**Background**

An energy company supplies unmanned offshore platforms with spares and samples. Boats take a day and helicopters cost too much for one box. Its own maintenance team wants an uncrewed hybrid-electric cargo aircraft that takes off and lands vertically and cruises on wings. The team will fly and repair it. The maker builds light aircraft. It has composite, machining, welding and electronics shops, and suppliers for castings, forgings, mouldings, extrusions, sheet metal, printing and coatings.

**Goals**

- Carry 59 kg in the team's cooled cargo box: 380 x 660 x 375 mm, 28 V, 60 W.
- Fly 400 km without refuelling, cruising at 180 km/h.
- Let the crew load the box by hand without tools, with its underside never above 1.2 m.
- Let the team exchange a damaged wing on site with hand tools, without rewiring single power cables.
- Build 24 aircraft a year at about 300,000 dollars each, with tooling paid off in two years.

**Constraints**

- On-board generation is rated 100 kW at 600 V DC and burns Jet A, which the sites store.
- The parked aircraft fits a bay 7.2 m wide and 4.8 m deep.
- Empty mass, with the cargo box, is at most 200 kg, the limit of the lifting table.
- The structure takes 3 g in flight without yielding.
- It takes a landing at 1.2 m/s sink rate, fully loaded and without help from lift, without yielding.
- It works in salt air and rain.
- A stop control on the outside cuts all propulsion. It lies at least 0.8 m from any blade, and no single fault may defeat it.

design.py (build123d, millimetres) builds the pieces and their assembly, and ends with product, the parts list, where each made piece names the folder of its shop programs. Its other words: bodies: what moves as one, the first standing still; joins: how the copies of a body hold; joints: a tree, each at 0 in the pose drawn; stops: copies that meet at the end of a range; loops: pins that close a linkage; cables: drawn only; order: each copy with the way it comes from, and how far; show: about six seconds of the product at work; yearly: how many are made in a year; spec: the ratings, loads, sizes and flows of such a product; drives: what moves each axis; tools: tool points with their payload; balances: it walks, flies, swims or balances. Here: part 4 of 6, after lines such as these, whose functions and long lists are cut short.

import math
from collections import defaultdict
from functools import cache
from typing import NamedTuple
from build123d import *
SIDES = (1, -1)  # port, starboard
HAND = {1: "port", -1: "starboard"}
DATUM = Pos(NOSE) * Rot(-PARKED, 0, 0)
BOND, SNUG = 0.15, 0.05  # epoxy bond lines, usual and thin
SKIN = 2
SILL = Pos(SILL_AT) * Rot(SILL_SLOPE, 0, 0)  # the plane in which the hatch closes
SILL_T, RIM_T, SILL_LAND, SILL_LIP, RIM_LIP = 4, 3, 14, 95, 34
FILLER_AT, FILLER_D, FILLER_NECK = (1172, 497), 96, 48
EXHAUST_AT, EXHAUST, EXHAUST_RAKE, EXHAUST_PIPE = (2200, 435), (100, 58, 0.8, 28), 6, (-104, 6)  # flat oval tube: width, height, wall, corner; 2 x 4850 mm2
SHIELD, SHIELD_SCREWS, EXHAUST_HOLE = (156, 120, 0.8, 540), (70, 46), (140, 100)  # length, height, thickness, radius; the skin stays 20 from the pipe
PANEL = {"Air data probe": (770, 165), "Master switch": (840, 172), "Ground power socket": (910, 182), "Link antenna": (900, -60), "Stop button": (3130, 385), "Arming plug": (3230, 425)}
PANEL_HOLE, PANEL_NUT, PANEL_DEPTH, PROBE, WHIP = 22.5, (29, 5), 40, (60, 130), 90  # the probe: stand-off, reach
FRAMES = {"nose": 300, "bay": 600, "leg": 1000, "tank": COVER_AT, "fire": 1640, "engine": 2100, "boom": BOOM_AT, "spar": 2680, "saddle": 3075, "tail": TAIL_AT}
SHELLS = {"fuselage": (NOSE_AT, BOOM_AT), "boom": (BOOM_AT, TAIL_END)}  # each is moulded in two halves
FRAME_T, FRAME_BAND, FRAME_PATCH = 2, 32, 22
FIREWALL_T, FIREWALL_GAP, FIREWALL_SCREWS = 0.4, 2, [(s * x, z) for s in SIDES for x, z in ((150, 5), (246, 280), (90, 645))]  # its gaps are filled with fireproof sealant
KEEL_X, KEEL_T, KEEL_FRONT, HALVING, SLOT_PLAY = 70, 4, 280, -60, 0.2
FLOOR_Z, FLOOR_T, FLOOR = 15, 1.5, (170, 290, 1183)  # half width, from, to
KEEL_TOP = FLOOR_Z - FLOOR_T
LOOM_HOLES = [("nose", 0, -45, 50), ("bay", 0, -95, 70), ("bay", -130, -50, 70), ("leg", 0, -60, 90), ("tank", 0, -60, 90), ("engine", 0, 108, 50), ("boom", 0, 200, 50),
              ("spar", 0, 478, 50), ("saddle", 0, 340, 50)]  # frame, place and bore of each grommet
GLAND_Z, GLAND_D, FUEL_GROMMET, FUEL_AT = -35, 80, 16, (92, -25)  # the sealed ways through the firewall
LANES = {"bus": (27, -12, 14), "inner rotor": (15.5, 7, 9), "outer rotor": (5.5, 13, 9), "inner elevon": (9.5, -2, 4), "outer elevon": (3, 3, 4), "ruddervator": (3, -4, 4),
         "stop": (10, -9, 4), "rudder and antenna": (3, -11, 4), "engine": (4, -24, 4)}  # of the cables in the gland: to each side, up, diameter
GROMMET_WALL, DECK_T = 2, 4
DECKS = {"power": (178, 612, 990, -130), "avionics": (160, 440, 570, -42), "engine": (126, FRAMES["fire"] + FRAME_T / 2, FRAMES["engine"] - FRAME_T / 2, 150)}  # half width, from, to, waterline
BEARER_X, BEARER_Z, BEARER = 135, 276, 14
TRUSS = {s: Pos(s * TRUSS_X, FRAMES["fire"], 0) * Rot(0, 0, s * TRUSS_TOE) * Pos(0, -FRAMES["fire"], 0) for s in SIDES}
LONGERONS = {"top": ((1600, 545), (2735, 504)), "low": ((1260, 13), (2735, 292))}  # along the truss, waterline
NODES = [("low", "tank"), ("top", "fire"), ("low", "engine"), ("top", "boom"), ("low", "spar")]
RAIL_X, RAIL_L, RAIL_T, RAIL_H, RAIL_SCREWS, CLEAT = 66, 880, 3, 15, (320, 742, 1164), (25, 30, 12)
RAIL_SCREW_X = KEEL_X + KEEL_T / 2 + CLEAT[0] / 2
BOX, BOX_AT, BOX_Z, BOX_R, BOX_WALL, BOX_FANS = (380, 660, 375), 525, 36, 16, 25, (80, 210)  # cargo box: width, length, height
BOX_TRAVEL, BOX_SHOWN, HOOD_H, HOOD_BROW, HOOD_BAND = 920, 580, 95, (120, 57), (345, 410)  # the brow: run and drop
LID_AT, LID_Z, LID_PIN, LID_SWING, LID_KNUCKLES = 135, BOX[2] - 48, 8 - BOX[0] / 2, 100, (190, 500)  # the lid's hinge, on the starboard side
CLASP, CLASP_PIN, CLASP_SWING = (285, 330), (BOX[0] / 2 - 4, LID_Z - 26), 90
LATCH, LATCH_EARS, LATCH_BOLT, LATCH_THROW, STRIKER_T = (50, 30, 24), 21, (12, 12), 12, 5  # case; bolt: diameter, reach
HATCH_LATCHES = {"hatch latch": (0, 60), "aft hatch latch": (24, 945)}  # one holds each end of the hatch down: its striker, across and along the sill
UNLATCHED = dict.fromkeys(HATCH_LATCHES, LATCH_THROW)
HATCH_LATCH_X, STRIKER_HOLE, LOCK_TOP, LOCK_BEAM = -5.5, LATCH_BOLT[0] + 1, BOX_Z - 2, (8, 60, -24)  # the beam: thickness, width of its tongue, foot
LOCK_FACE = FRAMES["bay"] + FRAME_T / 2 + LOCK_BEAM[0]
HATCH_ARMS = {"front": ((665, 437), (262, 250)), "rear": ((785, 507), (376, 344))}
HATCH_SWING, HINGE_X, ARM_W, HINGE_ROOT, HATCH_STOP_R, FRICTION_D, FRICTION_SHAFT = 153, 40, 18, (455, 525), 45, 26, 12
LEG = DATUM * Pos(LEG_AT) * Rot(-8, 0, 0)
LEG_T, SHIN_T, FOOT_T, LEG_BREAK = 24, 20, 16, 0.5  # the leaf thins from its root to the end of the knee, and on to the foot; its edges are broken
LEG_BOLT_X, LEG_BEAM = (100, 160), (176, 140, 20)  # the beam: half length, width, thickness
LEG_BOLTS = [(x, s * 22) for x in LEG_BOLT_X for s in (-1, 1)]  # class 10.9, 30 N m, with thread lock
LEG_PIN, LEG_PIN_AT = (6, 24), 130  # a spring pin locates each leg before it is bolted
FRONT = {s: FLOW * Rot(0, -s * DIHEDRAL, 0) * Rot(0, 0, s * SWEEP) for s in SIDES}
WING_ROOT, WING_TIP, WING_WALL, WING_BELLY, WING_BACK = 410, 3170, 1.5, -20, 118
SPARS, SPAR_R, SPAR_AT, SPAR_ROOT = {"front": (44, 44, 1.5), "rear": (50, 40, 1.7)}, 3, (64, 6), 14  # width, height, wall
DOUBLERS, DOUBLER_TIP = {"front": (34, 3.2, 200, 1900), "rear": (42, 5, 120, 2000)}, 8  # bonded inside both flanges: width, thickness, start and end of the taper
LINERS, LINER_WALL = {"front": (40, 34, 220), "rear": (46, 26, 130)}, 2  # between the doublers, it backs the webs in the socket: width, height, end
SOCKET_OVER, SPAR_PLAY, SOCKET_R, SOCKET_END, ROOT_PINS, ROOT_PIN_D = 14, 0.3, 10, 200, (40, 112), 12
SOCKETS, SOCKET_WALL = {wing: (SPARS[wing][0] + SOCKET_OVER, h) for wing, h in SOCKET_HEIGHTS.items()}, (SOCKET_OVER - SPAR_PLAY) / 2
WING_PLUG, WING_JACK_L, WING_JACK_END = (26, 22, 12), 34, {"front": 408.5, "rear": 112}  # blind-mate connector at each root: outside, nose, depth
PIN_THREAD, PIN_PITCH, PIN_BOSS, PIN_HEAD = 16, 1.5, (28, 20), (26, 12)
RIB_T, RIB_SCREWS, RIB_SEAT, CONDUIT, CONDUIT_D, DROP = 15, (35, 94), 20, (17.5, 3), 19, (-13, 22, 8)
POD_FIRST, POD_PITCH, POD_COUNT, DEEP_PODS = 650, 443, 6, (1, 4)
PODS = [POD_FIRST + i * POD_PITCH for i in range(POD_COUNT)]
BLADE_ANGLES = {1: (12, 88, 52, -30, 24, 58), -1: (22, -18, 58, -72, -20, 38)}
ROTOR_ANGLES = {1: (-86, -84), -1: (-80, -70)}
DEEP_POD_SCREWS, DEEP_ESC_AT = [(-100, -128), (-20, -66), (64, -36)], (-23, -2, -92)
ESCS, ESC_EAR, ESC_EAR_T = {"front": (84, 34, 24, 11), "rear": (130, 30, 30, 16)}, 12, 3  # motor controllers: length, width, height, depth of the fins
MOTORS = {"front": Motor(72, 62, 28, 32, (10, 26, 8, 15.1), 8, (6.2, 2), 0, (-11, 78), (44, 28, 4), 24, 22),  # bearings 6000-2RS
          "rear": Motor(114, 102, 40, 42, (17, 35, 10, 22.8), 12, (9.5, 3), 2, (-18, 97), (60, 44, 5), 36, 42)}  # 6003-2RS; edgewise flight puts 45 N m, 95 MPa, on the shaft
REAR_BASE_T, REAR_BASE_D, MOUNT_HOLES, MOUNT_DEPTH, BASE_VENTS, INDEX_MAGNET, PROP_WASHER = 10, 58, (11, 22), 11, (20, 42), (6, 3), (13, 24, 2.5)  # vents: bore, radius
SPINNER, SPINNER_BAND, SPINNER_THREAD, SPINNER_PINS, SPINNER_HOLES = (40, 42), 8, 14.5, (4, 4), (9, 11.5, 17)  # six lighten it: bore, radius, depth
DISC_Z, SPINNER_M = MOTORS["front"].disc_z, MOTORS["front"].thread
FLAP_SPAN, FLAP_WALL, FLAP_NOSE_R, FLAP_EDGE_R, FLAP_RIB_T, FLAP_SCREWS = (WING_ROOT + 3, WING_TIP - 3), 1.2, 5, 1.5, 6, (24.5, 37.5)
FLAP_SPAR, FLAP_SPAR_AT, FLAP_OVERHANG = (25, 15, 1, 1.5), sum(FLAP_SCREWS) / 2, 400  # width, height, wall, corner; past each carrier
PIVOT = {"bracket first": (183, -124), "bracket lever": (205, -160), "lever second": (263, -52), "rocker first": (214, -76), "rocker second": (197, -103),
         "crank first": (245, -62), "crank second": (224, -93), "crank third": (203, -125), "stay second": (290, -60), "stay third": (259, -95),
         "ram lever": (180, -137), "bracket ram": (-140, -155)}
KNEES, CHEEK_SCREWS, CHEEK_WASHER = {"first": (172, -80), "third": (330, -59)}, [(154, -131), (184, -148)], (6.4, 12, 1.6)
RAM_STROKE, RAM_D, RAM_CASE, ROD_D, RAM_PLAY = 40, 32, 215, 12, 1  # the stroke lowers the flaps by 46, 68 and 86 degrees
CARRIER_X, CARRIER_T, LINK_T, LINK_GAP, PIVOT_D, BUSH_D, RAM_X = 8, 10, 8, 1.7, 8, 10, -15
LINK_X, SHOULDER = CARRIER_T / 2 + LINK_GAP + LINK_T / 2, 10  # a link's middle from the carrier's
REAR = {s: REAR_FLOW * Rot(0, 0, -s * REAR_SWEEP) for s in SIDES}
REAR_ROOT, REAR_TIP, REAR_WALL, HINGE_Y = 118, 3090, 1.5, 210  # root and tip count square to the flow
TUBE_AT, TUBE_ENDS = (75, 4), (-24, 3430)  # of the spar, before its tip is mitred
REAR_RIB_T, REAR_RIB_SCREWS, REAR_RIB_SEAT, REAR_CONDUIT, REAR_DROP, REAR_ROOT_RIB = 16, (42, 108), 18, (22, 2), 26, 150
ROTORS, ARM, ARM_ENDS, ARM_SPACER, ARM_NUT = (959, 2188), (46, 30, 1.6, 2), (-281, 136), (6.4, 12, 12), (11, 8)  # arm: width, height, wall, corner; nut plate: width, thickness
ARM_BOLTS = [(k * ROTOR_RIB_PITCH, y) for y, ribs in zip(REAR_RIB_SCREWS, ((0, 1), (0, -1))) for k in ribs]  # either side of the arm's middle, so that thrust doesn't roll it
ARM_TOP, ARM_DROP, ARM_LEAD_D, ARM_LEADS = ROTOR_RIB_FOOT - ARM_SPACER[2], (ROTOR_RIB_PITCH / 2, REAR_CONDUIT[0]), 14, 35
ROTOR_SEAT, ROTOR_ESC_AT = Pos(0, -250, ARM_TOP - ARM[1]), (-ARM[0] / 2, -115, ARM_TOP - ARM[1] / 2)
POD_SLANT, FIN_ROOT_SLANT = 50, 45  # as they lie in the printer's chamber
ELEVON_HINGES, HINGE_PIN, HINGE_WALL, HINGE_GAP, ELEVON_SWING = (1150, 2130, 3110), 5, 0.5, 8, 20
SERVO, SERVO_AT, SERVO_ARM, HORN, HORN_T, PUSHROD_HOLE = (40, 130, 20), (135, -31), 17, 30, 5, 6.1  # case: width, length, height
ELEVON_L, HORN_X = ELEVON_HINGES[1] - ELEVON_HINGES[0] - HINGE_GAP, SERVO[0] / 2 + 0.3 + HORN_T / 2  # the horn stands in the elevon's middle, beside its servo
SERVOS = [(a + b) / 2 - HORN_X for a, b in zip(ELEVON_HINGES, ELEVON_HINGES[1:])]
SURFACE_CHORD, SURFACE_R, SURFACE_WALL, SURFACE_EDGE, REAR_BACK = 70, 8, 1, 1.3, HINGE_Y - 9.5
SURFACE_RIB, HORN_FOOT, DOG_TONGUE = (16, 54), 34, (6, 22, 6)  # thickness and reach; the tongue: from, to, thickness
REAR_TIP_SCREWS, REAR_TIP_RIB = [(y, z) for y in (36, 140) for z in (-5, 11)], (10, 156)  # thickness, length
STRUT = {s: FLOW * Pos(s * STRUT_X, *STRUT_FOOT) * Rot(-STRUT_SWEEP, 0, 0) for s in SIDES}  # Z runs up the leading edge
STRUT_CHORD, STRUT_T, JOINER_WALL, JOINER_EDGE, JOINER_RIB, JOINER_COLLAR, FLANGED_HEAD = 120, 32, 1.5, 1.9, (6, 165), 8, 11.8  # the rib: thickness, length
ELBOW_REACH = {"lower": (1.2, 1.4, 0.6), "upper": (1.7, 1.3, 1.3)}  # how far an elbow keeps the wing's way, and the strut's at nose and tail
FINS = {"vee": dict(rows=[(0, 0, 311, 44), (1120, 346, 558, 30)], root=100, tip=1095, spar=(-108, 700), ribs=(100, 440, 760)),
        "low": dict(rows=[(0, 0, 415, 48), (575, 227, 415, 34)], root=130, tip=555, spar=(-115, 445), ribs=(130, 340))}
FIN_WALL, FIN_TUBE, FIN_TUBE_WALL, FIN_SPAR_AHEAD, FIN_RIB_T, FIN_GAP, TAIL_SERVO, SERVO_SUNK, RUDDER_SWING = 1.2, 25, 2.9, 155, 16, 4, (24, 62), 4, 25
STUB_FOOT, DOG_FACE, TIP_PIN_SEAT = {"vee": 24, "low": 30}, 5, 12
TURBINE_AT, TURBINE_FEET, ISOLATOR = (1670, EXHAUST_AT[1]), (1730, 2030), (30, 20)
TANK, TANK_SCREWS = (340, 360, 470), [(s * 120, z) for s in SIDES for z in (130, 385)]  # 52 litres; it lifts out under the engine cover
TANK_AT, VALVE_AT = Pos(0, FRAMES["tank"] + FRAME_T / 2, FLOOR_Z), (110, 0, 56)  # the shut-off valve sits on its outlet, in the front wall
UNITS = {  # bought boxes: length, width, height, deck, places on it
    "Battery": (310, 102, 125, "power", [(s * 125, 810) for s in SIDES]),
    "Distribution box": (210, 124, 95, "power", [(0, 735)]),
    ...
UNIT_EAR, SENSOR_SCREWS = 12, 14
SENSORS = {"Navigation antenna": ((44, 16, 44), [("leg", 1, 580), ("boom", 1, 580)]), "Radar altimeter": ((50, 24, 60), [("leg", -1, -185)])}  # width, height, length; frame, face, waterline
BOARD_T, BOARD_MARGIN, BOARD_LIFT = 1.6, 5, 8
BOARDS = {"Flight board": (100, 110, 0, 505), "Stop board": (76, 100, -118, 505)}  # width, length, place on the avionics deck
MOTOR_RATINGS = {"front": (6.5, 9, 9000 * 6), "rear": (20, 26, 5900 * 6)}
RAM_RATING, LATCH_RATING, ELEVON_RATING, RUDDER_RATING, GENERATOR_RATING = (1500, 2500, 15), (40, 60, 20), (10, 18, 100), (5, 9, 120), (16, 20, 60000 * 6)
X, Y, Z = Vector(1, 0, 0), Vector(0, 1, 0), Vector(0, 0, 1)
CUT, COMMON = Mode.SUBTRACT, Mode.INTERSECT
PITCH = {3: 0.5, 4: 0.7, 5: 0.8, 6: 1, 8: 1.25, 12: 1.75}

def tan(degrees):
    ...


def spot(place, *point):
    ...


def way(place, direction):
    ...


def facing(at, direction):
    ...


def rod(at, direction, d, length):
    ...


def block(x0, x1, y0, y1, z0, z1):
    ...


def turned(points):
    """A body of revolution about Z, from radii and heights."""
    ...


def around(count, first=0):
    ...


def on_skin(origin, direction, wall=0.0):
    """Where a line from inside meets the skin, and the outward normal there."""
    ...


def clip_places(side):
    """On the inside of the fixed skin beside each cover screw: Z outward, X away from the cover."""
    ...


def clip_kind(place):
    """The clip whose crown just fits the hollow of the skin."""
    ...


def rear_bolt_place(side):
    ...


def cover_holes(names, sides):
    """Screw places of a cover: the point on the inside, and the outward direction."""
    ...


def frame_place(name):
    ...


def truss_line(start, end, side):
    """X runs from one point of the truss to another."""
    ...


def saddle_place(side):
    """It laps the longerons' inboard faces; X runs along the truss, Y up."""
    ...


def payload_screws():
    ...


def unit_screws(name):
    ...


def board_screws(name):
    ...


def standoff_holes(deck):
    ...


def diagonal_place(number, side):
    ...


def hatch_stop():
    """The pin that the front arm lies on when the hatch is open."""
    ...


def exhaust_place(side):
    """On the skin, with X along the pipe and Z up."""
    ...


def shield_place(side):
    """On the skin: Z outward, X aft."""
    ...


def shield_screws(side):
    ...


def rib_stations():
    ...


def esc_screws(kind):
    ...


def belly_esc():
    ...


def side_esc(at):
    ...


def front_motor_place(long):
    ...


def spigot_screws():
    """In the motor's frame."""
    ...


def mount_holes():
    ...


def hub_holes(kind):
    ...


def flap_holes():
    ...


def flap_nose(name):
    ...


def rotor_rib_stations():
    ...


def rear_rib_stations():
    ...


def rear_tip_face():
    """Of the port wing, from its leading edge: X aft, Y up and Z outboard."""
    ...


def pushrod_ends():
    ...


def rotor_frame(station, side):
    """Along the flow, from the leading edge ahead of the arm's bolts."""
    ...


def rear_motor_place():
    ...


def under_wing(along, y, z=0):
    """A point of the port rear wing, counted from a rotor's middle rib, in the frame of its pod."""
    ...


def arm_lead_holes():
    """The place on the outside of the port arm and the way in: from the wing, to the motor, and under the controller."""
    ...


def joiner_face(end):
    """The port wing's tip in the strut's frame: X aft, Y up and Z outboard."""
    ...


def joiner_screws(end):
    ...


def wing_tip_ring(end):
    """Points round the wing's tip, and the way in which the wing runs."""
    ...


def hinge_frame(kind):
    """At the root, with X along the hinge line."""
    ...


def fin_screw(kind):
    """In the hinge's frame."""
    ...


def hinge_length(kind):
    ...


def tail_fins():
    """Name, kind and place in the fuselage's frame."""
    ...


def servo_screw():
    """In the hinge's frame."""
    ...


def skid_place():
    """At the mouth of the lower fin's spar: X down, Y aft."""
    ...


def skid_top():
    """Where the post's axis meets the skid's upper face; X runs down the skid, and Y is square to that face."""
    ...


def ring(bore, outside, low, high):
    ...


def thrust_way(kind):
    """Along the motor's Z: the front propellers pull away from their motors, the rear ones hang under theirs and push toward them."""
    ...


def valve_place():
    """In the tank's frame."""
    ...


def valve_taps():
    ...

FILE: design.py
@cache
def make_gland():
    """A split silicone seal that closes on each cable; its flange stands on Z = 0."""
    seat = GLAND_D / 2 - SNUG
    with BuildPart() as gland:
        add(turned([(0, -5), (seat, -5), (seat, 0), (seat + 5, 0), (seat + 5, 4), (0, 4)]))
        add([rod((s * x, z, -5), Z, d + 0.1, 9) for x, z, d in LANES.values() for s in SIDES], mode=CUT)
    return gland.part


def filler_place():
    """On the outside of the skin, with Z straight out to port."""
    return facing(on_skin((0, *FILLER_AT), X)[0], X)


def panel_place(name):
    """On the outside of the starboard skin: Z outward, X aft."""
    at, out = on_skin((0, *PANEL[name]), -X)
    return Location(Plane(at + out * SNUG, Y - out * out.Y, out))


@cache
def make_filler():
    """A flush cap whose neck runs in level."""
    place = filler_place()
    face = place.inverse() * facing(place.position, on_skin((0, *FILLER_AT), X)[1])
    with BuildPart() as filler:
        add(rod((0, 0, -45), Z, FILLER_NECK + 1.7, 80))
        split(bisect_by=Plane(face * Pos(0, 0, 1)), keep=Keep.BOTTOM)
        add(face * turned([(0, 0.05), (FILLER_D / 2, 0.05), (FILLER_D / 2, 1), (FILLER_D / 2 - 4, 3), (0, 3)]))
        add([face * ring(60, 62, 2, 3), face * block(-22, 22, -7, 7, 1.5, 3)] + [face * turn * rod((39, 0, 2), Z, 6, 1) for turn in around(8)], mode=CUT)
    return filler.part


def panel_mount():
    """M22 x 1 behind the panel, and a bezel."""
    return [(0, -PANEL_DEPTH), (9, -PANEL_DEPTH), (9, -14), (11, -14), (11, 0), (PANEL_NUT[0] / 2, 0), (PANEL_NUT[0] / 2, 6)]


@cache
def make_panel_switch(head):
    with BuildPart() as switch:
        add(turned([*panel_mount(), (9, 6), (9, 10), (head / 2, 10), (head / 2, 17), (head / 2 - 5, 21), (0, 21)]))
    return switch.part


@cache
def make_air_data_probe():
    """Its tube points forward, inboard of the propellers' wash."""
    out, reach = PROBE
    with BuildPart() as probe:
        add(turned([*panel_mount(), (6, 6), (5, out), (0, out)]))
        add(rod((8, 0, out), -X, 12, reach))
        add([rod((-reach, 0, out), X, 3, 40), rod((50 - reach, -6, out), Y, 1, 12)], mode=CUT)
    return probe.part


@cache
def make_link_antenna():
    with BuildPart() as antenna:
        add(turned([*panel_mount(), (6, 6), (4, WHIP - 2), (2, WHIP), (0, WHIP)]))
    return antenna.part


@cache
def make_panel_nut():
    return ring(22, PANEL_NUT[0], 0, PANEL_NUT[1])


@cache
def make_board(name):
    width, length = BOARDS[name][:2]
    with BuildPart() as board:
        with BuildSketch():
            Rectangle(width, length)
            with Locations(board_screws(name)):
                Circle(1.6, mode=CUT)
        extrude(amount=BOARD_T)
    return board.part


# ---------------------------------------------------------------- layout and order of assembly
AIRFRAME, HERE, ACROSS = "airframe", Location(), Location(Plane.YZ)
PLACES, BODIES = defaultdict(list), defaultdict(list, {AIRFRAME: []})
JOINS, JOINTS, LOOPS, DRIVES, STOPS = [], [], [], [], []
# Screws and spinners go in with thread locker, wing pins and rear wing bolts are also wire-locked


def listed(vector):
    return [round(v, 5) for v in vector]


def join(copy, **joins):
    for how, others in joins.items():
        JOINS.extend([copy, other, how] for other in ([others] if isinstance(others, str) else others))


class Bench:
    """A sub-assembly. Places and moves are given in its frame; the moves lead from a copy's place outward."""

    def __init__(self, name, frame, body=AIRFRAME):
        self.name, self.frame, self.body, self.steps = name, frame, body, []

    def place(self, name, place, body=None, **joins):
        PLACES[name].append(self.frame * place)
        copy = f"{name}-{len(PLACES[name])}"
        BODIES[body or self.body].append(copy)
        join(copy, **joins)
        return copy

    def step(self, copies, *moves, **more):
        path = [spot(self.frame, move) - self.frame.position for move in moves]
        how = {"path": [listed(p) for p in path]} if len(path) > 1 else {"from": listed(path[0].normalized()), "travel": round(path[0].length)} if path else {}
        self.steps.append({"put": copies, **how, **more})

    def put(self, name, place, *moves, body=None, **joins):
        copy = self.place(name, place, body, **joins)
        self.step([copy], *moves)
        return copy

    def screws(self, name, places, travel, *then, body=None, **joins):
        """Each comes in along its own axis; those that come the same way share a step."""
        ways = defaultdict(list)
        for place in places:
            ways[tuple(listed(way(place, Z)))].append(self.place(name, place, body, **joins))
        for out, copies in ways.items():
            self.step(copies, Vector(out) * travel, *then)
        return [copy for copies in ways.values() for copy in copies]

    def unit(self, fixed, moving, place, body, *moves, moving_at=HERE, **joins):
        """The two parts of a bought unit go in together."""
        copies = [self.place(fixed, place, **joins), self.place(moving, place * moving_at, body)]
        self.step(copies, *moves)
        return copies

    def take(self, other, *moves, **more):
        self.steps.append({"group": other.name, "steps": other.steps})
        self.step(["@" + other.name], *moves, **more)

    def joint(self, moves, on, at, axis, kind="hinge", **more):
        JOINTS.append({"name": moves, "type": kind, "on": on, "moves": moves, "at": listed(spot(self.frame, at)), "axis": listed(way(self.frame, axis)), **more})

    def loop(self, first, second, at, axis):
        LOOPS.append({"between": [first, second], "at": listed(spot(self.frame, at)), "axis": listed(way(self.frame, axis))})


def drive(joint, by, rated, peak, speed, **more):
    DRIVES.append({"joint": joint, "by": by, "rated": rated, "peak": peak, "speed": speed, **more})


def flipped(side):
    """Turns over a piece that is alike above and below, for the starboard side."""
    return Rot(0, 90 - 90 * side, 0)


ROTORS_TO_FIT = []


def lay_motor(kind, name, frame, hand, angle):
    """The nut draws both inner rings and their spacer tight against the shaft's collar."""
    m, title, motor = MOTORS[kind], kind.title(), Bench(f"{name} motor", frame)
    bearing, nut = ("Bearing", "Lock nut") if kind == "front" else ("Rear bearing", "Lock nut M12")
    base = motor.put(f"{title} motor base", HERE)
    stator, magnets = motor.unit(f"{title} stator", f"{title} magnet ring", HERE, name, Z * 70, glue=base)
    rings = [motor.unit(f"{bearing} outer ring", f"{bearing} inner ring", HERE, name, -Z * 40, press=base)[1]]
    motor.put(f"{title} bearing spacer", HERE, Z * 60, body=name)
    rings.append(motor.unit(f"{bearing} outer ring", f"{bearing} inner ring", Pos(0, 0, m.stem_top - m.bearing[2]), name, Z * 30, press=base)[1])
    shaft = motor.put("Motor shaft" if kind == "front" else "Rear motor shaft", HERE, Z * 90, body=name, press=rings)
    motor.put(f"{title} motor bell", Rot(0, 0, angle), Z * 60, body=name, glue=magnets, press=shaft)
    if kind == "rear":
        motor.put("Index magnet", Pos(0, 0, m.ends[0]), -Z * 20, body=name, glue=shaft)
        motor.put("Small washer M12", Rot(180, 0, 0), -Z * 40, body=name)
    motor.put(nut, Pos(0, 0, -m.washer) * Rot(180, 0, 0), -Z * 40, body=name)
    motor.joint(name, AIRFRAME, Z * m.disc_z, Z * hand * thrust_way(kind))
    drive(name, [stator, magnets], *MOTOR_RATINGS[kind])
    ROTORS_TO_FIT.append((kind, Bench(f"{name} rotor", frame * Rot(0, 0, angle), name), hand))
    return motor


def lay_propellers(main):
    for kind, rotor, hand in ROTORS_TO_FIT:
        m, bench = MOTORS[kind], Bench(rotor.name, rotor.frame, rotor.body)
        bench.put(f"{kind.title()} propeller {'CCW' if hand > 0 else 'CW'}", Pos(0, 0, m.disc_z), Z * 36)
        bench.screws("Cap screw M4x16" if kind == "front" else "Cap screw M5x14", [Pos(at + Z * (m.hub_top - m.hub[2] - 0.5)) for at in hub_holes(kind)], 30)
        if kind == "front":
            bench.put("Spinner", Pos(0, 0, m.hub_top), Z * 40)
        else:
            bench.put("Washer M12", Pos(0, 0, m.hub_top), Z * 40)
            bench.put("Lock nut M12", Pos(0, 0, m.hub_top + PROP_WASHER[2]), Z * 40)
        main.steps += bench.steps


def lay_controller(bench, kind, place):
    name, screw = ("Motor controller", "Tapping screw") if kind == "front" else ("Rear motor controller", "Button screw M4x10")
    bench.put(name, place, way(place, Z) * 40)
    bench.screws(screw, [place * Pos(at + Z * ESC_EAR_T) for at in esc_screws(kind)], 45)


def lay_spar(wing, kind, side):
    """Doublers and liner are bonded together, then into the tube from its root."""
    place, end = Pos(0, *(SPAR_AT if kind == "front" else TUBE_AT)) * flipped(side), DOUBLERS[kind][-1]
    title, core = "Wing" if kind == "front" else "Rear", Bench(f"{wing.name} doublers", wing.frame)
    spar = wing.put(f"{title} spar", place)
    liner = core.put(f"{title} root liner", place)
    for s in SIDES:
        core.put(f"{title} doubler", Pos(0, 0, s * (LINERS[kind][1] + SPARS[kind][1] - 2 * SPARS[kind][2]) / 4) * place, Z * s * 20, glue=[liner, spar])
    wing.take(core, -X * side * (end + 50))
    return spar


def connector_place(wing, side):
    return facing((side * WING_JACK_END[wing], *(CONDUIT if wing == "front" else REAR_CONDUIT)), X * side)


def mirrored(place, side):
    """The same place on the other side, for a piece that is alike to both sides of its XZ plane."""
    flip = lambda v: Vector(side * v.X, v.Y, v.Z)
    return Location(Plane(flip(place.position), flip(way(place, X)), flip(way(place, Z))))


def turned_over(place, side):
    """The same place on the other side, for a flat plate."""
    return mirrored(place, side) * Rot(90 - 90 * side, 0, 0)


def lay_pod(side, number):
    long, deep, name = number % 2, number in DEEP_PODS, f"{HAND[side]} propeller {number + 1}"
    pod = Bench(f"{name} pod", FRONT[side] * Pos(side * PODS[number], 0, 0))
    shell = pod.put(f"{('Short', 'Long')[long]} " + (f"deep pod {HAND[side]}" if deep else "pod"), HERE)
    if not deep:
        pod.screws("Insert M6", [Pos(0, y, WING_BELLY) for y in RIB_SCREWS], 50, press=shell)
    lay_controller(pod, "front", mirrored(side_esc(DEEP_ESC_AT), side) if deep else belly_esc())
    motor = front_motor_place(long)
    pod.take(lay_motor("front", name, pod.frame * motor, -side, BLADE_ANGLES[side][number]), -Y * 60)
    pod.screws("Button screw M4x8", [motor * screw for screw in spigot_screws()], 25)
    return pod


def lay_flaps(wing, side):
    """Lever and stay lie inboard of the carriers, rocker and crank outboard."""
    hand, layers = HAND[side], {"lever": -1, "stay": -1, "rocker": 1, "crank": 1}
    stations = {f"{hand} {which}": PODS[i] + CARRIER_X for which, i in zip(("inner", "outer"), DEEP_PODS)}
    owner = lambda part: AIRFRAME if part == "bracket" else f"{hand} {part} flap"
    at = lambda x, pair: Vector(side * x, *PIVOT[pair])
    pairs = lambda a: [(pair, next(p for p in pair.split() if p != a)) for pair in PIVOT if a in pair.split() and "ram" not in pair]

    def hang(part):
        for station, x in stations.items():
            out, bench = X * side * layers[part], Bench(f"{station} {part}", wing.frame, f"{station} {part}")
            plate = bench.put(f"Flap {part}", Pos(side * (x + layers[part] * LINK_X), 0, 0) * ACROSS)
            bench.screws("Bush", [facing(at(x, pair) + out * (LINK_X - LINK_T / 2), -out) for pair, _ in pairs(part)], 20, press=plate)
            wing.take(bench, out * 30, -Z * 250)

    def pin(*joints):
        for pair in joints:
            part, other = sorted(pair.split(), key=lambda p: p not in layers)
            out = X * side * layers[part]
            if other == "bracket":
                backs = [at(x, pair) - out * CARRIER_T / 2 for x in stations.values()]
                wing.screws("Lever screw", [facing(back, out) for back in backs], 40, -Z * 250)
                wing.screws("Washer M6", [facing(back, -out) for back in backs], 20, -Z * 100)
                wing.screws("Lock nut M6", [facing(back - out * CHEEK_WASHER[2], -out) for back in backs], 20, -Z * 100)
            else:
                wing.screws("Pivot screw", [facing(at(x, pair) + out * CARRIER_T / 2, out) for x in stations.values()], 30, -Z * 250, body=owner(other))

    def flap(part):
        bench, seat = Bench(owner(part), wing.frame, owner(part)), Pos(0, *flap_nose(part))
        floor = FLAP_WALL + SNUG - FLAP_NOSE_R
        spar = bench.put("Flap spar", seat * Pos(0, FLAP_SPAR_AT, floor + FLAP_SPAR[1] / 2) * Rot(0, 0, 90 - 90 * side))
        skin = bench.put(f"{part.title()} flap {hand}", seat, X * side * FLAP_SPAN[1], glue=spar)
        bench.put(f"{part.title()} flap rib", seat * Pos(side * (FLAP_SPAN[0] + FLAP_RIB_T / 2), 0, 0) * ACROSS, -X * side * 30, glue=skin)
        for x in stations.values():
            bench.put(f"{part.title()} carrier", Pos(side * x, 0, 0) * ACROSS, -Z * 40, glue=skin)
        bench.screws("Cap screw M5x12", [seat * Pos(side * x, v, floor + FLAP_SPAR[2]) for x, v in flap_holes()], 60)
        wing.take(bench, -X * side * 15, Y * 250 - Z * 50)

    for x in stations.values():
        wing.put("Flap bracket", Pos(side * x, 0, 0) * ACROSS, -Z * 60)
    wing.screws("Cap screw M6x50", [Pos(side * x, y, RIB_SEAT) for x in stations.values() for y in RIB_SCREWS], 80)
    flap("first")
    for station, x in stations.items():
        out, face, cheek = X * side, side * (x + CARRIER_T / 2), Bench(f"{station} cheek", wing.frame)
        hinge, screws = Vector(face, *PIVOT["bracket first"]), [Vector(face, *p) for p in CHEEK_SCREWS]
        plate = cheek.put("Flap cheek", Pos(face + side * (CHEEK_WASHER[2] + LINK_T / 2), 0, 0) * ACROSS)
        cheek.screws("Bush", [facing(hinge + out * CHEEK_WASHER[2], -out)], 20, press=plate)
        wing.screws("Washer M6", [facing(p, out) for p in screws], 30)
        wing.take(cheek, out * 30, -Z * 250)
        wing.screws("Cap screw M6x20", [facing(p + out * (CHEEK_WASHER[2] + LINK_T), out) for p in screws], 30, -Z * 250)
        wing.screws("Pivot screw", [facing(hinge, out)], 30, -Z * 250, body=owner("first"))
    flap("second")
    flap("third")
    for part in layers:
        hang(part)
        pin(*(pair for pair, _ in pairs(part)))
    for k, (station, x) in enumerate(stations.items()):
        body = lambda part: f"{station} {part}" if part in layers else owner(part)
        tree = [("bracket", "lever"), *[("bracket", "first"), ("lever", "second")] * (k == 0), ("first", "rocker"), ("first", "crank"), *[("crank", "third")] * (k == 0), ("second", "stay")]
        for on, moves in tree:
            wing.joint(body(moves), body(on), at(x, next(p for p in PIVOT if {on, moves} == set(p.split()))), X)
        for pair in PIVOT:
            if "ram" not in pair and pair != "bracket first" and not any(set(pair.split()) == set(t) for t in tree):
                wing.loop(*(body(p) for p in pair.split()), at(x, pair), X)
        foot, head = (at(x - CARRIER_X + RAM_X, pair) for pair in ("bracket ram", "ram lever"))
        ram = Bench(station, wing.frame, f"{station} ram case")
        parts = ram.unit("Ram case", "Ram rod", Location(Plane(foot, head - foot, X * side)), f"{station} ram", -X * side * 40, -Z * 250)
        wing.steps += ram.steps
        outer = at(x + CARRIER_T / 2, "bracket ram")
        wing.screws("Ram foot screw", [facing(outer, -X * side)], 60, -Z * 100)
        wing.screws("Washer M8", [facing(outer, X * side)], 20, -Z * 100)
        wing.screws("Lock nut", [facing(outer + X * side * 1.6, X * side)], 20, -Z * 100)
        wing.screws("Ram head screw", [facing(at(x - LINK_X - LINK_T / 2, "ram lever"), -X * side)], 40, -Z * 200, body=body("lever"))
        wing.joint(f"{station} ram case", AIRFRAME, foot, X)
        wing.joint(f"{station} ram", f"{station} ram case", foot, head - foot, "slide", range=[0, RAM_STROKE])
        wing.loop(f"{station} ram", body("lever"), head, X)
        drive(f"{station} ram", parts, *RAM_RATING, brake=True)


def lay_front_wing(side):
    hand, out = HAND[side], X * side
    wing = Bench(f"{hand} front wing", FRONT[side])
    spar, ribs = lay_spar(wing, "front", side), []
    for x in (WING_ROOT + RIB_T / 2, *rib_stations()):
        ribs.append(wing.put("Wing rib", Pos(side * x, 0, 0) * ACROSS, out * (WING_TIP + 50 - x), glue=spar))
        wing.put("Rib bush", facing((side * (x + RIB_T / 2), *CONDUIT), out), out * 30, glue=ribs[-1])
    ribs.append(wing.put("Tip rib", Pos(side * (WING_TIP - RIB_T / 2), 0, 0) * ACROSS, out * 50, glue=spar))
    wing.put(f"Wing skin {hand}", HERE, out * WING_TIP, glue=ribs)
    wing.put("Front wing plug", connector_place("front", side), -out * 30, glue=ribs[0])
    lay_flaps(wing, side)
    for number, x in enumerate(PODS):
        if number in DEEP_PODS:
            wing.take(lay_pod(side, number), -Y * 300 - Z * 35)
            wing.screws("Cap screw M5x16", [facing((side * (x + CARRIER_X + CARRIER_T / 2 + 7), y, z), out) for y, z in DEEP_POD_SCREWS], 50, -Z * 200)
        else:
            wing.take(lay_pod(side, number), -Z * 100)
            wing.screws("Cap screw M6x50", [Pos(side * x, y, RIB_SEAT) for y in RIB_SCREWS], 80)
    return wing


def lay_rotor_pod(side, number):
    name, esc = f"{HAND[side]} rotor {number + 1}", mirrored(side_esc(ROTOR_ESC_AT), side)
    pod = Bench(f"{name} pod", rotor_frame(ROTORS[number], side))
    arm = pod.put(f"Rotor arm {HAND[side]}", HERE)
    for at, into in arm_lead_holes():
        seat = mirrored(facing(at + into * ARM[2], into), side)
        pod.put("Arm bush", seat, way(seat, Z) * 6, Y * 420, glue=arm)
    pod.put("Arm nut plate", Pos(0, 0, ARM_TOP - ARM[2] - ARM_NUT[1] / 2) * flipped(side), Y * 120, glue=arm)
    pod.screws("Rivet nut", [esc * Pos(at) for at in esc_screws("rear")], 20, crimp=arm)
    pod.put(f"Rotor pod {HAND[side]}", Rot(-POD_SLANT, 0, 0), Y * 430, glue=arm)
    pod.screws("Arm spacer", [mirrored(Pos(under_wing(*at, ARM_TOP)), side) for at in ARM_BOLTS], 40, glue=arm)
    lay_controller(pod, "rear", esc)
    pod.take(lay_motor("rear", name, pod.frame * rear_motor_place(), side * (2 * number - 1), ROTOR_ANGLES[side][number]), -Z * 50)
    pod.screws("Cap screw M5x12", [ROTOR_SEAT * Pos(at + Z * ARM[2]) for at in mount_holes()], 70)
    pod.screws("Park sensor", [ROTOR_SEAT], 60, glue=arm)
    return pod


def lay_rear_wing(side):
    hand, out, hinge = HAND[side], X * side, Pos(0, HINGE_Y, 0) * flipped(side)
    wing, ribs = Bench(f"{hand} rear wing", REAR[side]), []
    spar = lay_spar(wing, "rear", side)
    for x in rear_rib_stations():
        ribs.append(wing.put("Rotor rib" if x in rotor_rib_stations() else "Rear rib", Pos(side * x, 0, 0) * ACROSS, out * (TUBE_ENDS[1] + 50 - x), glue=spar))
        if x in rotor_rib_stations():
            wing.put("Rib bush", facing((side * (x + RIB_T / 2), *REAR_CONDUIT), out), out * 30, glue=ribs[-1])
        if x in ELEVON_HINGES:
            wing.screws("Insert M5", [facing((side * x, REAR_BACK - REAR_WALL - BOND, 0), Y)], 30, press=ribs[-1])
    ribs.append(wing.put("Rear tip rib", turned_over(rear_tip_face() * Pos(0, 0, -REAR_TIP_RIB[0] / 2), side), out * 150, glue=spar))
    skin = wing.put(f"Rear skin {hand}", HERE, out * 3600, glue=ribs)
    wing.put("Rear wing plug", connector_place("rear", side), -out * 60, glue=ribs[0])
    wing.put("Root trailing edge", hinge, -out * 1300, glue=skin)
    for x in ELEVON_HINGES:
        wing.put("Hinge eye", Pos(side * x, HINGE_Y, 0), Y * 60)
    for which, x in zip(("inner", "outer"), SERVOS):
        name = f"{hand} {which} elevon"
        elevon, middle = Bench(name, wing.frame, name), Pos(side * (x + HORN_X), HINGE_Y, 0)
        blade = elevon.put("Elevon", middle)
        elevon.put("Horn", middle * ACROSS, -Z * 30, glue=blade)
        for s in SIDES:
            elevon.put("Hinge rib", middle * Pos(s * (ELEVON_L - SURFACE_RIB[0]) / 2, 0, 0) * ACROSS, X * s * 30, glue=blade)
        wing.take(elevon, Y * 80)
        wing.joint(name, AIRFRAME, (side * x, HINGE_Y, 0), X, range=[-ELEVON_SWING, ELEVON_SWING])
    wing.put("Hinge rod", hinge, out * 2400)
    wing.put("Tip trailing edge", hinge, out * 400, glue=skin)
    for which, x in zip(("inner", "outer"), SERVOS):
        name, (arm_end, horn_end) = f"{hand} {which} elevon", pushrod_ends()
        parts = wing.unit("Wing servo", "Wing servo arm", Pos(side * x, 0, 0), f"{name} servo", -Z * 60, moving_at=Pos(0, *SERVO_AT) * Rot(0, 0, 90 - 90 * side))
        wing.screws("Cap screw M5x50", [Pos(side * x, y, REAR_RIB_SEAT) for y in REAR_RIB_SCREWS], 80)
        face = x + HORN_X + HORN_T / 2
        wing.put("Pushrod", Pos(side * (face + 0.5 + HORN_T / 2), 0, 0) * ACROSS, -Z * 50, body=f"{name} pushrod")
        for end, body in ((arm_end, f"{name} servo"), (horn_end, name)):
            wing.screws("Pushrod screw", [facing((side * face, *end), out)], 25, -Z * 50, body=body)
        wing.joint(f"{name} servo", AIRFRAME, (side * x, *SERVO_AT), X)
        wing.joint(f"{name} pushrod", f"{name} servo", (side * face, *arm_end), X)
        wing.loop(f"{name} pushrod", name, (side * face, *horn_end), X)
        drive(name, parts, *ELEVON_RATING)
    for number, x in enumerate(ROTORS):
        wing.take(lay_rotor_pod(side, number), -Z * 100)
        wing.screws("Cap screw M6x55", [Pos(side * (x + u), y, REAR_RIB_SEAT) for u, y in ARM_BOLTS], 80)
    return wing


def lay_joiner(main, side):
    joiner = Bench(f"{HAND[side]} joiner", STRUT[side])
    shell = joiner.put(f"Tip joiner {HAND[side]}", HERE)
    for end in ELBOW_REACH:
        along = wing_tip_ring(end)[1]
        joiner.put(f"{end.title()} joiner rib", turned_over(joiner_face(end) * Pos(0, 0, JOINER_RIB[0] / 2), side), Vector(side * along.X, along.Y, along.Z) * -30, glue=shell)
    main.take(joiner, way(DATUM.inverse() * FRONT[side], X) * side * 200)
    bench = Bench("", STRUT[side])
    bench.screws("Flanged screw", [mirrored(screw * Pos(0, 0, JOINER_RIB[0]), side) for end in ELBOW_REACH for screw in joiner_screws(end)], 170)
    main.steps += bench.steps

def lay_fins(main, shells):
    for (name, kind, place), root, sides in zip(tail_fins(), ("Fin root port", "Fin root starboard", "Lower fin root"), ([1], [-1], SIDES)):
        title, hinge = {"vee": "Upper", "low": "Lower"}[kind], hinge_frame(kind)
        along, bench = way(hinge, X), Bench(name, DATUM * place)
        bench.put(root, Rot(0, 0, -FIN_ROOT_SLANT), along * 60, glue=[shells["boom", s] for s in sides])
        parts = bench.unit("Tail servo", "Tail servo dog", hinge, name, along * 120)
        bench.screws("Button screw M4x10", [hinge * servo_screw()], 30)
        surface, rib = Bench(f"{name} blade", bench.frame * hinge, name), SURFACE_RIB[0] / 2
        blade = surface.put({"vee": "Ruddervator", "low": "Rudder"}[kind], HERE)
        surface.put("Hinge rib", Pos(hinge_length(kind) - FIN_GAP - 3 - rib, 0, 0) * ACROSS, -X * (hinge_length(kind) + 30), glue=blade)
        surface.put("Drive rib", Pos(DOG_FACE + rib, 0, 0) * ACROSS, -X * 30, glue=[blade, parts[1]])
        bench.take(surface, along * 60)
        fin = Bench(f"{name} fin", bench.frame)
        spar = fin.put(f"{title} fin spar", hinge * Pos(0, -FIN_SPAR_AHEAD, 0))
        ribs = [fin.put(f"{title} fin rib {k + 1}", HERE, along * 900, glue=spar) for k in range(len(FINS[kind]["ribs"]))]
        ribs.append(fin.put(f"{title} fin tip", HERE, along * 80))
        fin.put("Dowel", hinge * Pos(hinge_length(kind) + TIP_PIN_SEAT, 0, 0) * Rot(0, -90, 0), -along * 30, Y * 60, glue=ribs[-1])
        halves = [fin.put(f"{title} fin half {letter}", HERE, Z * face * 60, glue=ribs) for letter, face in (("A", 1), ("B", -1))]
        join(halves[0], glue=halves[1])
        if kind == "low":
            skid = Bench("skid", skid_place())
            post = skid.put("Skid post", HERE, glue=spar)
            bar = skid.put("Skid", skid_top(), X * 50, weld=post)
            skid.put("Skid gusset", HERE, Z * 30, weld=[post, bar])
            fin.take(skid, along * 120)
        bench.take(fin, along * 130)
        bench.screws("Button screw M5x35", [hinge * fin_screw(kind)], 60)
        bench.joint(name, AIRFRAME, hinge.position, along, range=[-RUDDER_SWING, RUDDER_SWING])
        drive(name, parts, *RUDDER_RATING)
        main.steps += bench.steps


def lay_boom(frames):
    boom, saddles, sockets = Bench("boom", DATUM), [], []
    frames["saddle"] = boom.put("Saddle frame", frame_place("saddle"))
    for s in SIDES:
        seat = DATUM.inverse() * REAR[s] * Pos(0, *TUBE_AT)
        saddles.append(boom.put("Saddle", saddle_place(s), way(TRUSS[s], -Y) * 250, weld=frames["saddle"]))
        sockets.append(boom.put(f"Rear socket {HAND[s]}", seat, way(seat, X) * s * 200, weld=[saddles[-1], *sockets]))
        frames["saddle", s] = saddles[-1]
    for name, out in (("spar", -Y), ("tail", Y)):
        frames[name] = boom.put(f"{name.title()} frame", frame_place(name), out * 50, weld=saddles)
    return boom


def lay_firewall(jig, frames):
    face = Pos(0, FRAME_T / 2 + FIREWALL_T, 0) * frame_place("fire")
    frames["firewall"] = jig.put("Firewall", face, Y * 100)
    jig.screws("Button screw M4x10", [face * Pos(*at, FIREWALL_T + FRAME_T) for at in FIREWALL_SCREWS], 30)
    jig.screws("Lock nut M4", [face * Pos(at) * Rot(180, 0, 0) for at in FIREWALL_SCREWS], 30)
    return face


def lay_skeleton():
    """Keels, frames, sockets and trusses are slotted together in a jig and TIG welded; leg beam, jacks and grommets follow when it has cooled.
    The sockets' butts are bevelled and welded right through; the keels are welded to their webs."""
    jig, frames, longerons = Bench("skeleton", DATUM), {}, {}
    keels = [jig.put("Keel", Pos(KEEL_X, 0, 0) * ACROSS)]
    decks = {deck: jig.put(f"{deck.title()} deck", Pos(0, 0, DECKS[deck][3]), -X * 400, weld=keels[0]) for deck in ("power", "avionics")}
    beam = jig.put("Lock beam", Pos(0, LOCK_FACE - LOCK_BEAM[0] / 2, 0) * Rot(90, 0, 0), -X * 200, weld=keels[0])
    keels.append(jig.put("Keel", Pos(-KEEL_X, 0, 0) * ACROSS, -X * 200, weld=[*decks.values(), beam]))
    sockets = []
    for side, keel in zip(SIDES, keels):
        seat = DATUM.inverse() * FRONT[side] * Pos(0, *SPAR_AT)
        sockets.append(jig.put(f"Spar socket {HAND[side]}", seat, way(seat, X) * side * 250, weld=[keel, *sockets]))
        jig.screws("Pin boss", [seat * Pos(side * x, 0, SOCKETS["front"][1] / 2) for x in ROOT_PINS], 10, Z * 200, weld=sockets[-1])
        jig.screws("Cleat", [Pos(side * RAIL_SCREW_X, y, KEEL_TOP - CLEAT[2] / 2) for y in RAIL_SCREWS], 50, weld=keel)

    def drop(*names):
        frames.update({name: jig.put(f"{name.title()} frame", frame_place(name), Z * 300, weld=keels) for name in names})

    def longeron(name, side):
        line = truss_line(*LONGERONS[name], side)
        longerons[name, side] = jig.put(f"{name.title()} longeron", line, -way(line, X) * (math.dist(*LONGERONS[name]) + 50))
        return way(line, X)

    frames["fire"] = jig.put("Fire frame", frame_place("fire"), Y * 100, weld=keels)
    firewall = lay_firewall(jig, frames)
    bars_aft = [jig.put("Engine deck", Pos(0, 0, DECKS["engine"][3]), Y * 100, weld=frames["fire"])]
    bars_aft += [jig.put("Bearer", Pos(s * BEARER_X, 0, BEARER_Z), Y * 100, weld=frames["fire"]) for s in SIDES]
    frames["engine"] = jig.put("Engine frame", frame_place("engine"), Y * 100, weld=bars_aft)
    along = longeron("top", 1)
    frames["boom"] = jig.put("Boom frame", frame_place("boom"), along * 450)
    jig.take(lay_boom(frames), along * 100)
    longeron("top", -1)
    drop("tank")
    for side in SIDES:
        longeron("low", side)
        for name, (start, end) in LONGERONS.items():
            join(longerons[name, side], weld=[frames["saddle", side], *(frames[frame] for frame, y in FRAMES.items() if start[0] < y < end[0])])
        for number in range(1, len(NODES)):
            jig.put(f"Diagonal {number}", diagonal_place(number, side), way(TRUSS[side], X) * side * 150, weld=[longerons[name, side] for name in LONGERONS])
    drop("nose", "bay", "leg")
    jig.put("Tank floor", Pos(0, 0, KEEL_TOP), Z * 700, weld=keels)
    for s in SIDES:
        frames["hinge", s] = jig.put("Hinge bracket", Pos(s * HINGE_X, 0, 0) * ACROSS, Z * 300, weld=frames["leg"])
    frames["sill"] = jig.put("Sill ring", SILL, way(SILL, Z) * 400, weld=[frames["bay"], *(frames["hinge", s] for s in SIDES)])
    frames["beam"] = jig.put("Leg beam", DATUM.inverse() * LEG * Pos(0, 0, LEG_T / 2), -X * 450, glue=keels)
    for s in SIDES:
        seat = DATUM.inverse() * REAR[s] * connector_place("rear", s)
        jig.put("Rear wing jack", seat, way(seat, Z) * 100, glue=frames["saddle", s])
    for name, x, z, d in LOOM_HOLES:
        out = Y if name == "leg" else -Y
        jig.put(f"Grommet {d}", facing(Vector(x, FRAMES[name], z) + out * FRAME_T / 2, out), out * 6, -Z * 400, glue=frames[name])
    for name, at in (("Gland", (0, GLAND_Z)), (f"Grommet {FUEL_GROMMET}", FUEL_AT)):
        jig.put(name, firewall * Pos(at) * Rot(0, 180, 0), Y * 20, -Z * 300, glue=frames["firewall"])
    return jig, frames, decks


def lay_equipment(main, frames, decks):
    main.screws("Standoff", [Pos(x, y, DECKS["avionics"][3] + BOARD_LIFT) * Rot(180, 0, 0) for x, y in standoff_holes("avionics")], 200, press=decks["avionics"])
    for name, (_, _, x, y) in BOARDS.items():
        seat = Pos(x, y, DECKS["avionics"][3] + BOARD_LIFT)
        main.put(name, seat, Z * 600)
        main.screws("Button screw M3x6", [seat * Pos(u, v, BOARD_T) for u, v in board_screws(name)], 600)
    for name, (_, _, _, deck, places) in UNITS.items():
        for x, y in places:
            seat = Pos(x, y, DECKS[deck][3] + DECK_T)
            aside = deck == "power" and abs(x) > KEEL_X
            main.put(name, seat, X * math.copysign(300, x) if aside else Z * 150, *([] if aside else [X * 400] if deck == "power" else [Z * 600]))
            main.screws("Button screw M4x8", [seat * Pos(u, v, 3) for u, v in unit_screws(name)], *([600] if deck == "engine" else [170, X * math.copysign(500, x)]))
    for name, (_, places) in SENSORS.items():
        for frame, face, z in places:
            seat, clear = Location(Plane((0, FRAMES[frame] + face * FRAME_T / 2, z), X, Y * face)), Z * math.copysign(200, z)
            main.put(name, seat, clear)
            main.screws("Button screw M4x10", [seat * Pos(s * SENSOR_SCREWS, 0, -FRAME_T) * Rot(180, 0, 0) for s in SIDES], 20, clear)
    under, bolts = way(SILL, -Z) * 100, {}
    nose, tail = (SILL * Pos(x + HATCH_LATCH_X, y, -SILL_T) * Rot(180, 0, 0) for x, y in HATCH_LATCHES.values())
    latches = {"hatch latch": (nose, under), "cargo lock": (Location(Plane((0, LOCK_FACE, LOCK_TOP), Z, Y)), Z * 100, X * 400), "aft hatch latch": (tail, under, -Y * 1300)}
    for name, (seat, *moves) in latches.items():
        parts = main.unit("Latch case", "Latch bolt", seat, name, *moves)
        main.screws("Button screw M4x8" if name in HATCH_LATCHES else "Button screw M4x10", [seat * Pos(-LATCH[0] / 2, s * LATCH_EARS, 3) for s in SIDES], 15, *moves)
        main.joint(name, AIRFRAME, spot(seat, 0, 0, LATCH[2] / 2), -way(seat, X), "slide", range=[0, LATCH_THROW])
        drive(name, parts, *LATCH_RATING)
        bolts[name] = {parts[1]: listed(way(DATUM * seat, X) * -LATCH_THROW)}
    main.put("Payload socket", Pos(KEEL_X - KEEL_T / 2, 0, 0), Z * 700)
    main.screws("Button screw M4x10", [facing((KEEL_X + KEEL_T / 2, *at), X) for at in payload_screws()], 300)
    feet = [Pos(s * BEARER_X, y, BEARER_Z + BEARER / 2) for s in SIDES for y in TURBINE_FEET]
    main.screws("Isolator", feet, 500)
    axis = Pos(0, *TURBINE_AT) * Rot(-90, 0, 0)
    parts = [main.place("Turbine case", HERE), main.place("Turbine rotor", axis, "generator")]
    main.step([*parts, main.place("Turbine blanket", HERE)], Z * 500)
    main.screws("Cap screw M6x16", [foot * Pos(0, 0, ISOLATOR[1] + 8) for foot in feet], 500)
    main.joint("generator", AIRFRAME, axis.position, Y)
    drive("generator", parts, *GENERATOR_RATING)
    return bolts


def lay_half_shell(name, side, start, end, **joins):
    """With what is fitted to it on the bench."""
    half, out = Bench(f"{HAND[side]} {name} shell", DATUM), X * side
    shell = half.put(f"{name.title()} shell {HAND[side]}", HERE, **joins)
    behind = lambda seat, r: seat * Pos(0, 0, min(spot(seat.inverse(), on_skin(spot(seat * turn, r, 0, -20), way(seat, Z), SKIN + SNUG)[0]).Z for turn in around(4))) * Rot(180, 0, 0)
    for (_, station), place in clip_places(side).items():
        if start < station < end:
            half.put(f"{clip_kind(place)} cover clip", place, -way(place, Z) * 30, -out * 300, glue=shell)
    if side > 0 and start < FILLER_AT[0] < end:
        half.put("Filler", filler_place(), X * 100, glue=shell)
    for fitting, (station, _) in PANEL.items():
        if side < 0 and start < station < end:
            half.screws(fitting, [panel_place(fitting)], 80)
            half.screws("Panel nut", [behind(panel_place(fitting), PANEL_NUT[0] / 2)], 60)
    if start < EXHAUST_AT[0] < end:
        outlet = Bench(f"{HAND[side]} outlet", DATUM * shield_place(side))
        outlet.put("Exhaust hood", HERE, Z * 30, weld=outlet.put("Heat shield", HERE))
        half.take(outlet, way(shield_place(side), Z) * 50)
        half.screws("Button screw M4x10", [at * Pos(0, 0, SHIELD[2]) for at in shield_screws(side)], 30)
        half.screws("Lock nut M4", [behind(at, 4) for at in shield_screws(side)], 30)
    return half, shell


def lay_shells(main, frames):
    """The exhaust pipes first; then each half is bonded to its frames, to the boom and to its other half."""
    for side in SIDES:
        exhaust, seat = Bench(f"{HAND[side]} exhaust", DATUM), exhaust_place(side)
        pipe = exhaust.put("Exhaust pipe", seat)
        exhaust.put("Lagging", seat, way(seat, X) * 170, tie=pipe)
        main.take(exhaust, way(seat, X) * 200)
        main.screws("Button screw M5x8", [seat * Pos(EXHAUST_PIPE[0] + 10, 0, EXHAUST[1] / 2)], 300)
    shells = {}
    for side in SIDES:
        for name, (start, end) in reversed(SHELLS.items()):
            under = [frames[frame] for frame, y in FRAMES.items() if start <= y <= end] + ([shells[name, 1]] if side < 0 else [])
            half, shells[name, side] = lay_half_shell(name, side, start, end, glue=under)
            if name == "fuselage":
                join(shells[name, side], glue=[frames["sill"], shells["boom", side]])
            elif side > 0:
                hub = half.put("Fin hub", HERE, -X * 200, glue=shells[name, side])
            else:
                join(hub, glue=shells[name, side])
            main.take(half, X * side * 400)
    return shells


def lay_covers(main):
    covers = [("Engine cover", Z, cover_holes(["cover"], SIDES))] + [(name, X * s, cover_holes(["door top", "door foot"], [s])) for name, s in (("Service door", 1), ("Intake door", -1))]
    for name, out, holes in covers:
        main.put(name, HERE, out * 200)
        seats = [(*on_skin(at - axis * 10, axis), axis) for at, axis in holes]
        main.screws("Tapping screw", [facing(at + axis * (SNUG + 3.3 * tan(normal.get_angle(axis))), axis) for at, normal, axis in seats], 40)


def lay_cargo_bay(main, bolts):
    main.put("Cargo floor", Pos(0, 0, KEEL_TOP), Z * 40, -Y * 1300)
    for s in SIDES:
        main.put("Rail", Pos(s * RAIL_X, RAIL_SCREWS[1], FLOOR_Z) * Rot(0, 0, 90 - 90 * s), Z * 30, -Y * 1300)
        main.screws("Button screw M5x16", [Pos(s * RAIL_SCREW_X, y, FLOOR_Z + RAIL_T) for y in RAIL_SCREWS], 60, -Y * 1300)
    box = Pos(0, BOX_AT, BOX_Z)
    pin = box * Pos(CLASP_PIN[0], CLASP[0], CLASP_PIN[1])
    tub, hood = (main.place(name, box, "cargo box") for name in ("Cargo box", "Cargo box hood"))
    lid, clasp = main.place("Cargo box lid", box, "cargo lid"), main.place("Cargo box clasp", pin, "cargo clasp")
    main.step([tub, hood, lid, clasp], -Y * 1300, aside=bolts["cargo lock"])
    opened = {**UNLATCHED, "front hatch arm port": HATCH_SWING, "cargo lock": LATCH_THROW}
    STOPS.append({"joint": "cargo box", "at": 0, "between": ["Cargo box-1", "Keel-1"]})
    main.joint("cargo box", AIRFRAME, box.position, -Y, "slide", range=[0, BOX_TRAVEL], comes_out=True, holds_by="hand", after=opened)
    drawn = {**opened, "cargo box": BOX_SHOWN}
    main.joint("cargo clasp", "cargo box", pin.position, Y, range=[0, CLASP_SWING], holds_by=[hood, clasp], after=drawn)
    main.joint("cargo lid", "cargo box", spot(box, LID_PIN, LID_KNUCKLES[0], LID_Z), -Y, range=[0, LID_SWING], holds_by="hand", after={**drawn, "cargo clasp": CLASP_SWING})
    STOPS.extend({"joint": joint, "at": at, "between": [copy, hood]} for joint, at, copy in (("cargo lid", 0, lid), ("cargo lid", LID_SWING, lid), ("cargo clasp", CLASP_SWING, clasp)))


def lay_hatch(main, frames, bolts):
    """Its shell is bonded on in place, for an even seam."""
    main.put("Hatch seal", SILL, way(SILL, Z) * 400, glue=frames["sill"])
    hatch = Bench("hatch frame", DATUM, "hatch")
    rim = hatch.put("Rim ring", SILL)
    for at in HATCH_LATCHES.values():
        hatch.put("Striker", SILL * Pos(*at, -SILL_T - LATCH[2] / 2) * ACROSS, -way(SILL, Z) * 50, weld=rim)
    spines = [hatch.put("Spine", Pos(s * HINGE_X, 0, 0) * ACROSS, Z * 100, weld=rim) for s in SIDES]
    main.take(hatch, way(SILL, Z) * 400, aside=bolts["hatch latch"] | bolts["aft hatch latch"])
    for name, layer in (("rear", -1), ("front", 1)):
        for side in SIDES:
            body, out = f"{name} hatch arm {HAND[side]}", X * side * layer
            root, end = (Vector(side * HINGE_X, *p) for p in HATCH_ARMS[name])
            arm, more = Bench(body, DATUM, body), {}
            plate = arm.put(f"{name.title()} hatch arm", Pos(X * side * HINGE_X + out * LINK_X) * ACROSS)
            arm.screws("Bush", [facing(p + out * (LINK_X - LINK_T / 2), -out) for p in (end, root)[:1 + (name == "rear")]], 20, press=plate)
            if name == "front":
                hinge = arm.unit("Friction hinge case", "Friction hinge shaft", facing(root + out * (LINK_X - LINK_T / 2), out), AIRFRAME, -out * 40, press=plate)
                join(hinge[1], press=frames["hinge", side])
                more = {"range": [0, HATCH_SWING], "holds_by": hinge, "after": UNLATCHED} if side > 0 else {}
            main.take(arm, out * 14, Z * 400)
            for at, owner in ((end, "hatch"), (root, AIRFRAME))[:1 + (name == "rear")]:
                main.screws("Pivot screw", [facing(at + out * CARRIER_T / 2, out)], 24, Z * 400, body=owner)
            main.joint(body, AIRFRAME, root, -X, **more)
            if more:
                main.joint("hatch", body, end, X)
            else:
                main.loop(body, "hatch", end, X)
            if name == "front":
                stop = main.screws("Pivot screw", [facing(Vector(side * HINGE_X, *hatch_stop()) + out * CARRIER_T / 2, out)], 24, Z * 400)
                STOPS.extend([{"joint": body, "at": HATCH_SWING, "between": [plate, stop[0]]}] * (side > 0))
    main.put("Hatch shell", SILL, way(SILL, Z) * 500, body="hatch", glue=[rim, *spines])


def lay_aircraft():
    main = Bench("aircraft", DATUM)
    jig, frames, decks = lay_skeleton()
    main.steps += jig.steps
    bolts = lay_equipment(main, frames, decks)
    shells = lay_shells(main, frames)
    main.put("Tank", TANK_AT, Z * 700)
    main.screws("Cap screw M6x12", [facing((x, FRAMES["tank"] - FRAME_T / 2, z), -Y) for x, z in TANK_SCREWS], 1300)
    main.screws("Fuel valve", [TANK_AT * valve_place()], 1300)
    main.screws("Button screw M4x10", [TANK_AT * facing(at - Y * 3, -Y) for at in valve_taps()], 1300)
    for side in SIDES:
        hand, leg, front = HAND[side], DATUM.inverse() * LEG, DATUM.inverse() * FRONT[side]
        blade = main.put("Leg", leg * Rot(0, 0, 90 - 90 * side), X * side * 250)
        main.screws("Spring pin", [leg * Pos(side * LEG_PIN_AT, 0, LEG_T / 2)], 45, Z * 200, -Y * 1300, press=[blade, frames["beam"]])
        main.screws("Cap screw M8x35", [leg * Pos(side * x, y, LEG_T / 2 + LEG_BEAM[2]) for x, y in LEG_BOLTS], 45, Z * 200, -Y * 1300)
        out = way(front, X) * side
        fairing = Bench(f"{hand} root fairing", FRONT[side])
        stub = fairing.put(f"Root fairing {hand}", HERE, glue=shells["fuselage", side])
        fairing.put("Front wing jack", connector_place("front", side), X * side * 50, glue=stub)
        main.take(fairing, out * 300)
        main.take(lay_front_wing(side), out * 500)
        main.screws("Wing pin", [front * Pos(side * x, SPAR_AT[0], SPAR_AT[1] + SOCKETS["front"][1] / 2 + PIN_BOSS[1]) for x in ROOT_PINS], 70, Z * 100, -Y * 600)
        main.take(lay_rear_wing(side), way(DATUM.inverse() * REAR[side], X) * side * 300)
        main.screws("Cap screw M8x60", [rear_bolt_place(side) * Pos(0, 0, SOCKETS["rear"][1] / 2)], 200)
        lay_joiner(main, side)
    lay_fins(main, shells)
    lay_covers(main)
    lay_cargo_bay(main, bolts)
    lay_hatch(main, frames, bolts)
    lay_propellers(main)
    return main.steps


ORDER = lay_aircraft()

# ---------------------------------------------------------------- pieces
MADE = {  # material and finish: pieces
    ("fabric", "white paint"): [  # carbon-epoxy sandwich
        *(f"{name} {hand}" for name in ("Fuselage shell", "Boom shell", "Root fairing", "Wing skin", "First flap", "Second flap", "Third flap", "Rear skin", "Tip joiner") for hand in HAND.values()),
        "Hatch shell", "Engine cover", "Service door", "Intake door", "Root trailing edge", "Tip trailing edge", "Elevon", "Ruddervator", "Rudder",
        "Upper fin half A", "Upper fin half B", "Lower fin half A", "Lower fin half B"],
    ("PA12", "grey plastic"): ["Round cover clip", "Middle cover clip", "Flat cover clip", "Rear rib", "Upper fin rib 1", "Upper fin rib 2", "Upper fin rib 3",
        "Lower fin rib 1", "Lower fin rib 2", "Fin hub", "Hinge rib", "Drive rib", "First flap rib", "Second flap rib", "Third flap rib"],
    ("aluminium 6061-T6", "aluminium"): ["Nose frame", "Bay frame", "Leg frame", "Tank frame", "Fire frame", "Engine frame", "Boom frame", "Spar frame", "Saddle frame",
        "Tail frame", "Keel", "Power deck", "Avionics deck", "Engine deck", "Cargo floor", "Tank floor", "Cleat", "Bearer", "Sill ring", "Rim ring", "Striker",
        "Hinge bracket", "Spine", "Lock beam", "Pin boss", "Saddle", "Top longeron", "Low longeron", "Spar socket port", "Rear socket port", "Spar socket starboard",
        "Rear socket starboard", "Diagonal 1", "Diagonal 2", "Diagonal 3", "Diagonal 4"],
    ("titanium grade 2", "titanium"): ["Firewall"],
    ("aluminium 6063-T6", "aluminium"): ["Rail"],
    ("foam", "black rubber"): ["Hatch seal"],
    ("aluminium 7075-T6", "black anodised aluminium"): ["Front hatch arm", "Rear hatch arm", "Front motor base", "Rear motor base", "Rear motor bell", "Rotor arm port",
        "Rotor arm starboard"],
    ("aluminium 7075-T6", "#3a3632 paint"): ["Leg"],
    ("stainless steel 304", "stainless steel"): ["Exhaust pipe", "Exhaust hood", "Heat shield", "Hinge rod"],
    ("PA12", "white paint"): ["Short deep pod port", "Long deep pod port", "Rotor pod port", "Short deep pod starboard", "Long deep pod starboard", "Rotor pod starboard",
        "Short pod", "Long pod", "Fin root port", "Fin root starboard", "Lower fin root", "Upper fin tip", "Lower fin tip"],
    ("aluminium 7075-T6", "aluminium"): ["Wing spar", "Wing rib", "Tip rib", "Flap bracket", "Rear spar", "Rotor rib", "Leg beam", "Pushrod", "Spinner", "Wing doubler",
        "Rear doubler", "Front motor bell", "First carrier", "Second carrier", "Third carrier", "Flap lever", "Flap rocker", "Flap crank", "Flap stay", "Flap cheek", "Upper fin spar",
        "Lower fin spar", "Wing root liner", "Rear root liner", "Arm nut plate", "Flap spar", "Rear tip rib", "Lower joiner rib", "Upper joiner rib"],
    ("stainless steel 303", "stainless steel"): ["Wing pin", "Motor shaft", "Rear motor shaft"],
    ("aluminium 6061-T6", "white paint"): ["Horn"],
    ("alloy steel 42CrMo4", "zinc steel"): ["Skid", "Skid post", "Skid gusset"],
    ("FR4", "green"): ["Flight board", "Stop board"],
}


def thread(male, d, start, end, pitch=None):
    return {"male": male, "d": d, "pitch": pitch or PITCH[d], "from": listed(start), "to": listed(end)}


def bought(name, grams, finish, material, *threads):
    return {"bought": name, "grams": grams, "finish": finish, "material": material, **({"threads": list(threads)} if threads else {})}


def shoulder_screw(d, shoulder, grams, steel, length=None):
    size, usual = {6: (5, 5), 8: (6, 9), 10: (8, 13)}[d]
    return bought(f"shoulder screw {d} x {shoulder}, M{size} x {length or usual}, {steel}", grams, steel, steel, thread(True, size, (0, 0, 0), (0, 0, -(length or usual))))


def shaft_threads(m):
    return [thread(True, m.thread, (0, 0, m.ends[0]), (0, 0, -m.washer)), thread(True, m.thread, (0, 0, m.hub_top - 0.5 + m.relief[1]), (0, 0, m.ends[1]))]


PLANNED = {
    "Motor shaft": shaft_threads(MOTORS["front"]), "Rear motor shaft": shaft_threads(MOTORS["rear"]),
    "Spinner": [thread(False, SPINNER_M, (0, 0, 0), (0, 0, SPINNER_THREAD))],
    "Wing pin": [thread(True, PIN_THREAD, (0, 0, -3), (0, 0, 1 - PIN_BOSS[1]), PIN_PITCH)],
    "Pin boss": [thread(False, PIN_THREAD, (0, 0, 0), (0, 0, PIN_BOSS[1]), PIN_PITCH)]}
RAM = "ball screw actuator 28 V 60 W, 1.5 kN, with brake, absolute encoder and limit switches"
WING_SERVO, TAIL_ACTUATOR = "sealed geared servo 28 V 30 W, 6 N m, CAN", "sealed geared rotary servo 28 V 25 W, 5 N m, CAN"
FRONT_KIT, REAR_KIT = (f"frameless outrunner motor {size}, {m.slots} slots, {m.poles} poles, 0.2 mm laminations, Hall sensors"
                       for size, m in zip(("72 x 38, 600 V 6 kW", "114 x 50, 600 V 12 kW"), MOTORS.values()))
LOCK, FRICTION = "bolt latch actuator 28 V 6 W with position switch", "knurled torque hinge insert 20 N m"
TURBINE, CARGO = "turbine with starter motor and generator 100 kW, 60000 rpm, Jet A, with insulating blanket", "cooled cargo box 28 V 60 W"
CONTACTS = {"front": "600 V 100 A return, six 16 A feeds and signal contacts", "rear": "600 V 60 A return, two 30 A feeds and signal contacts"}
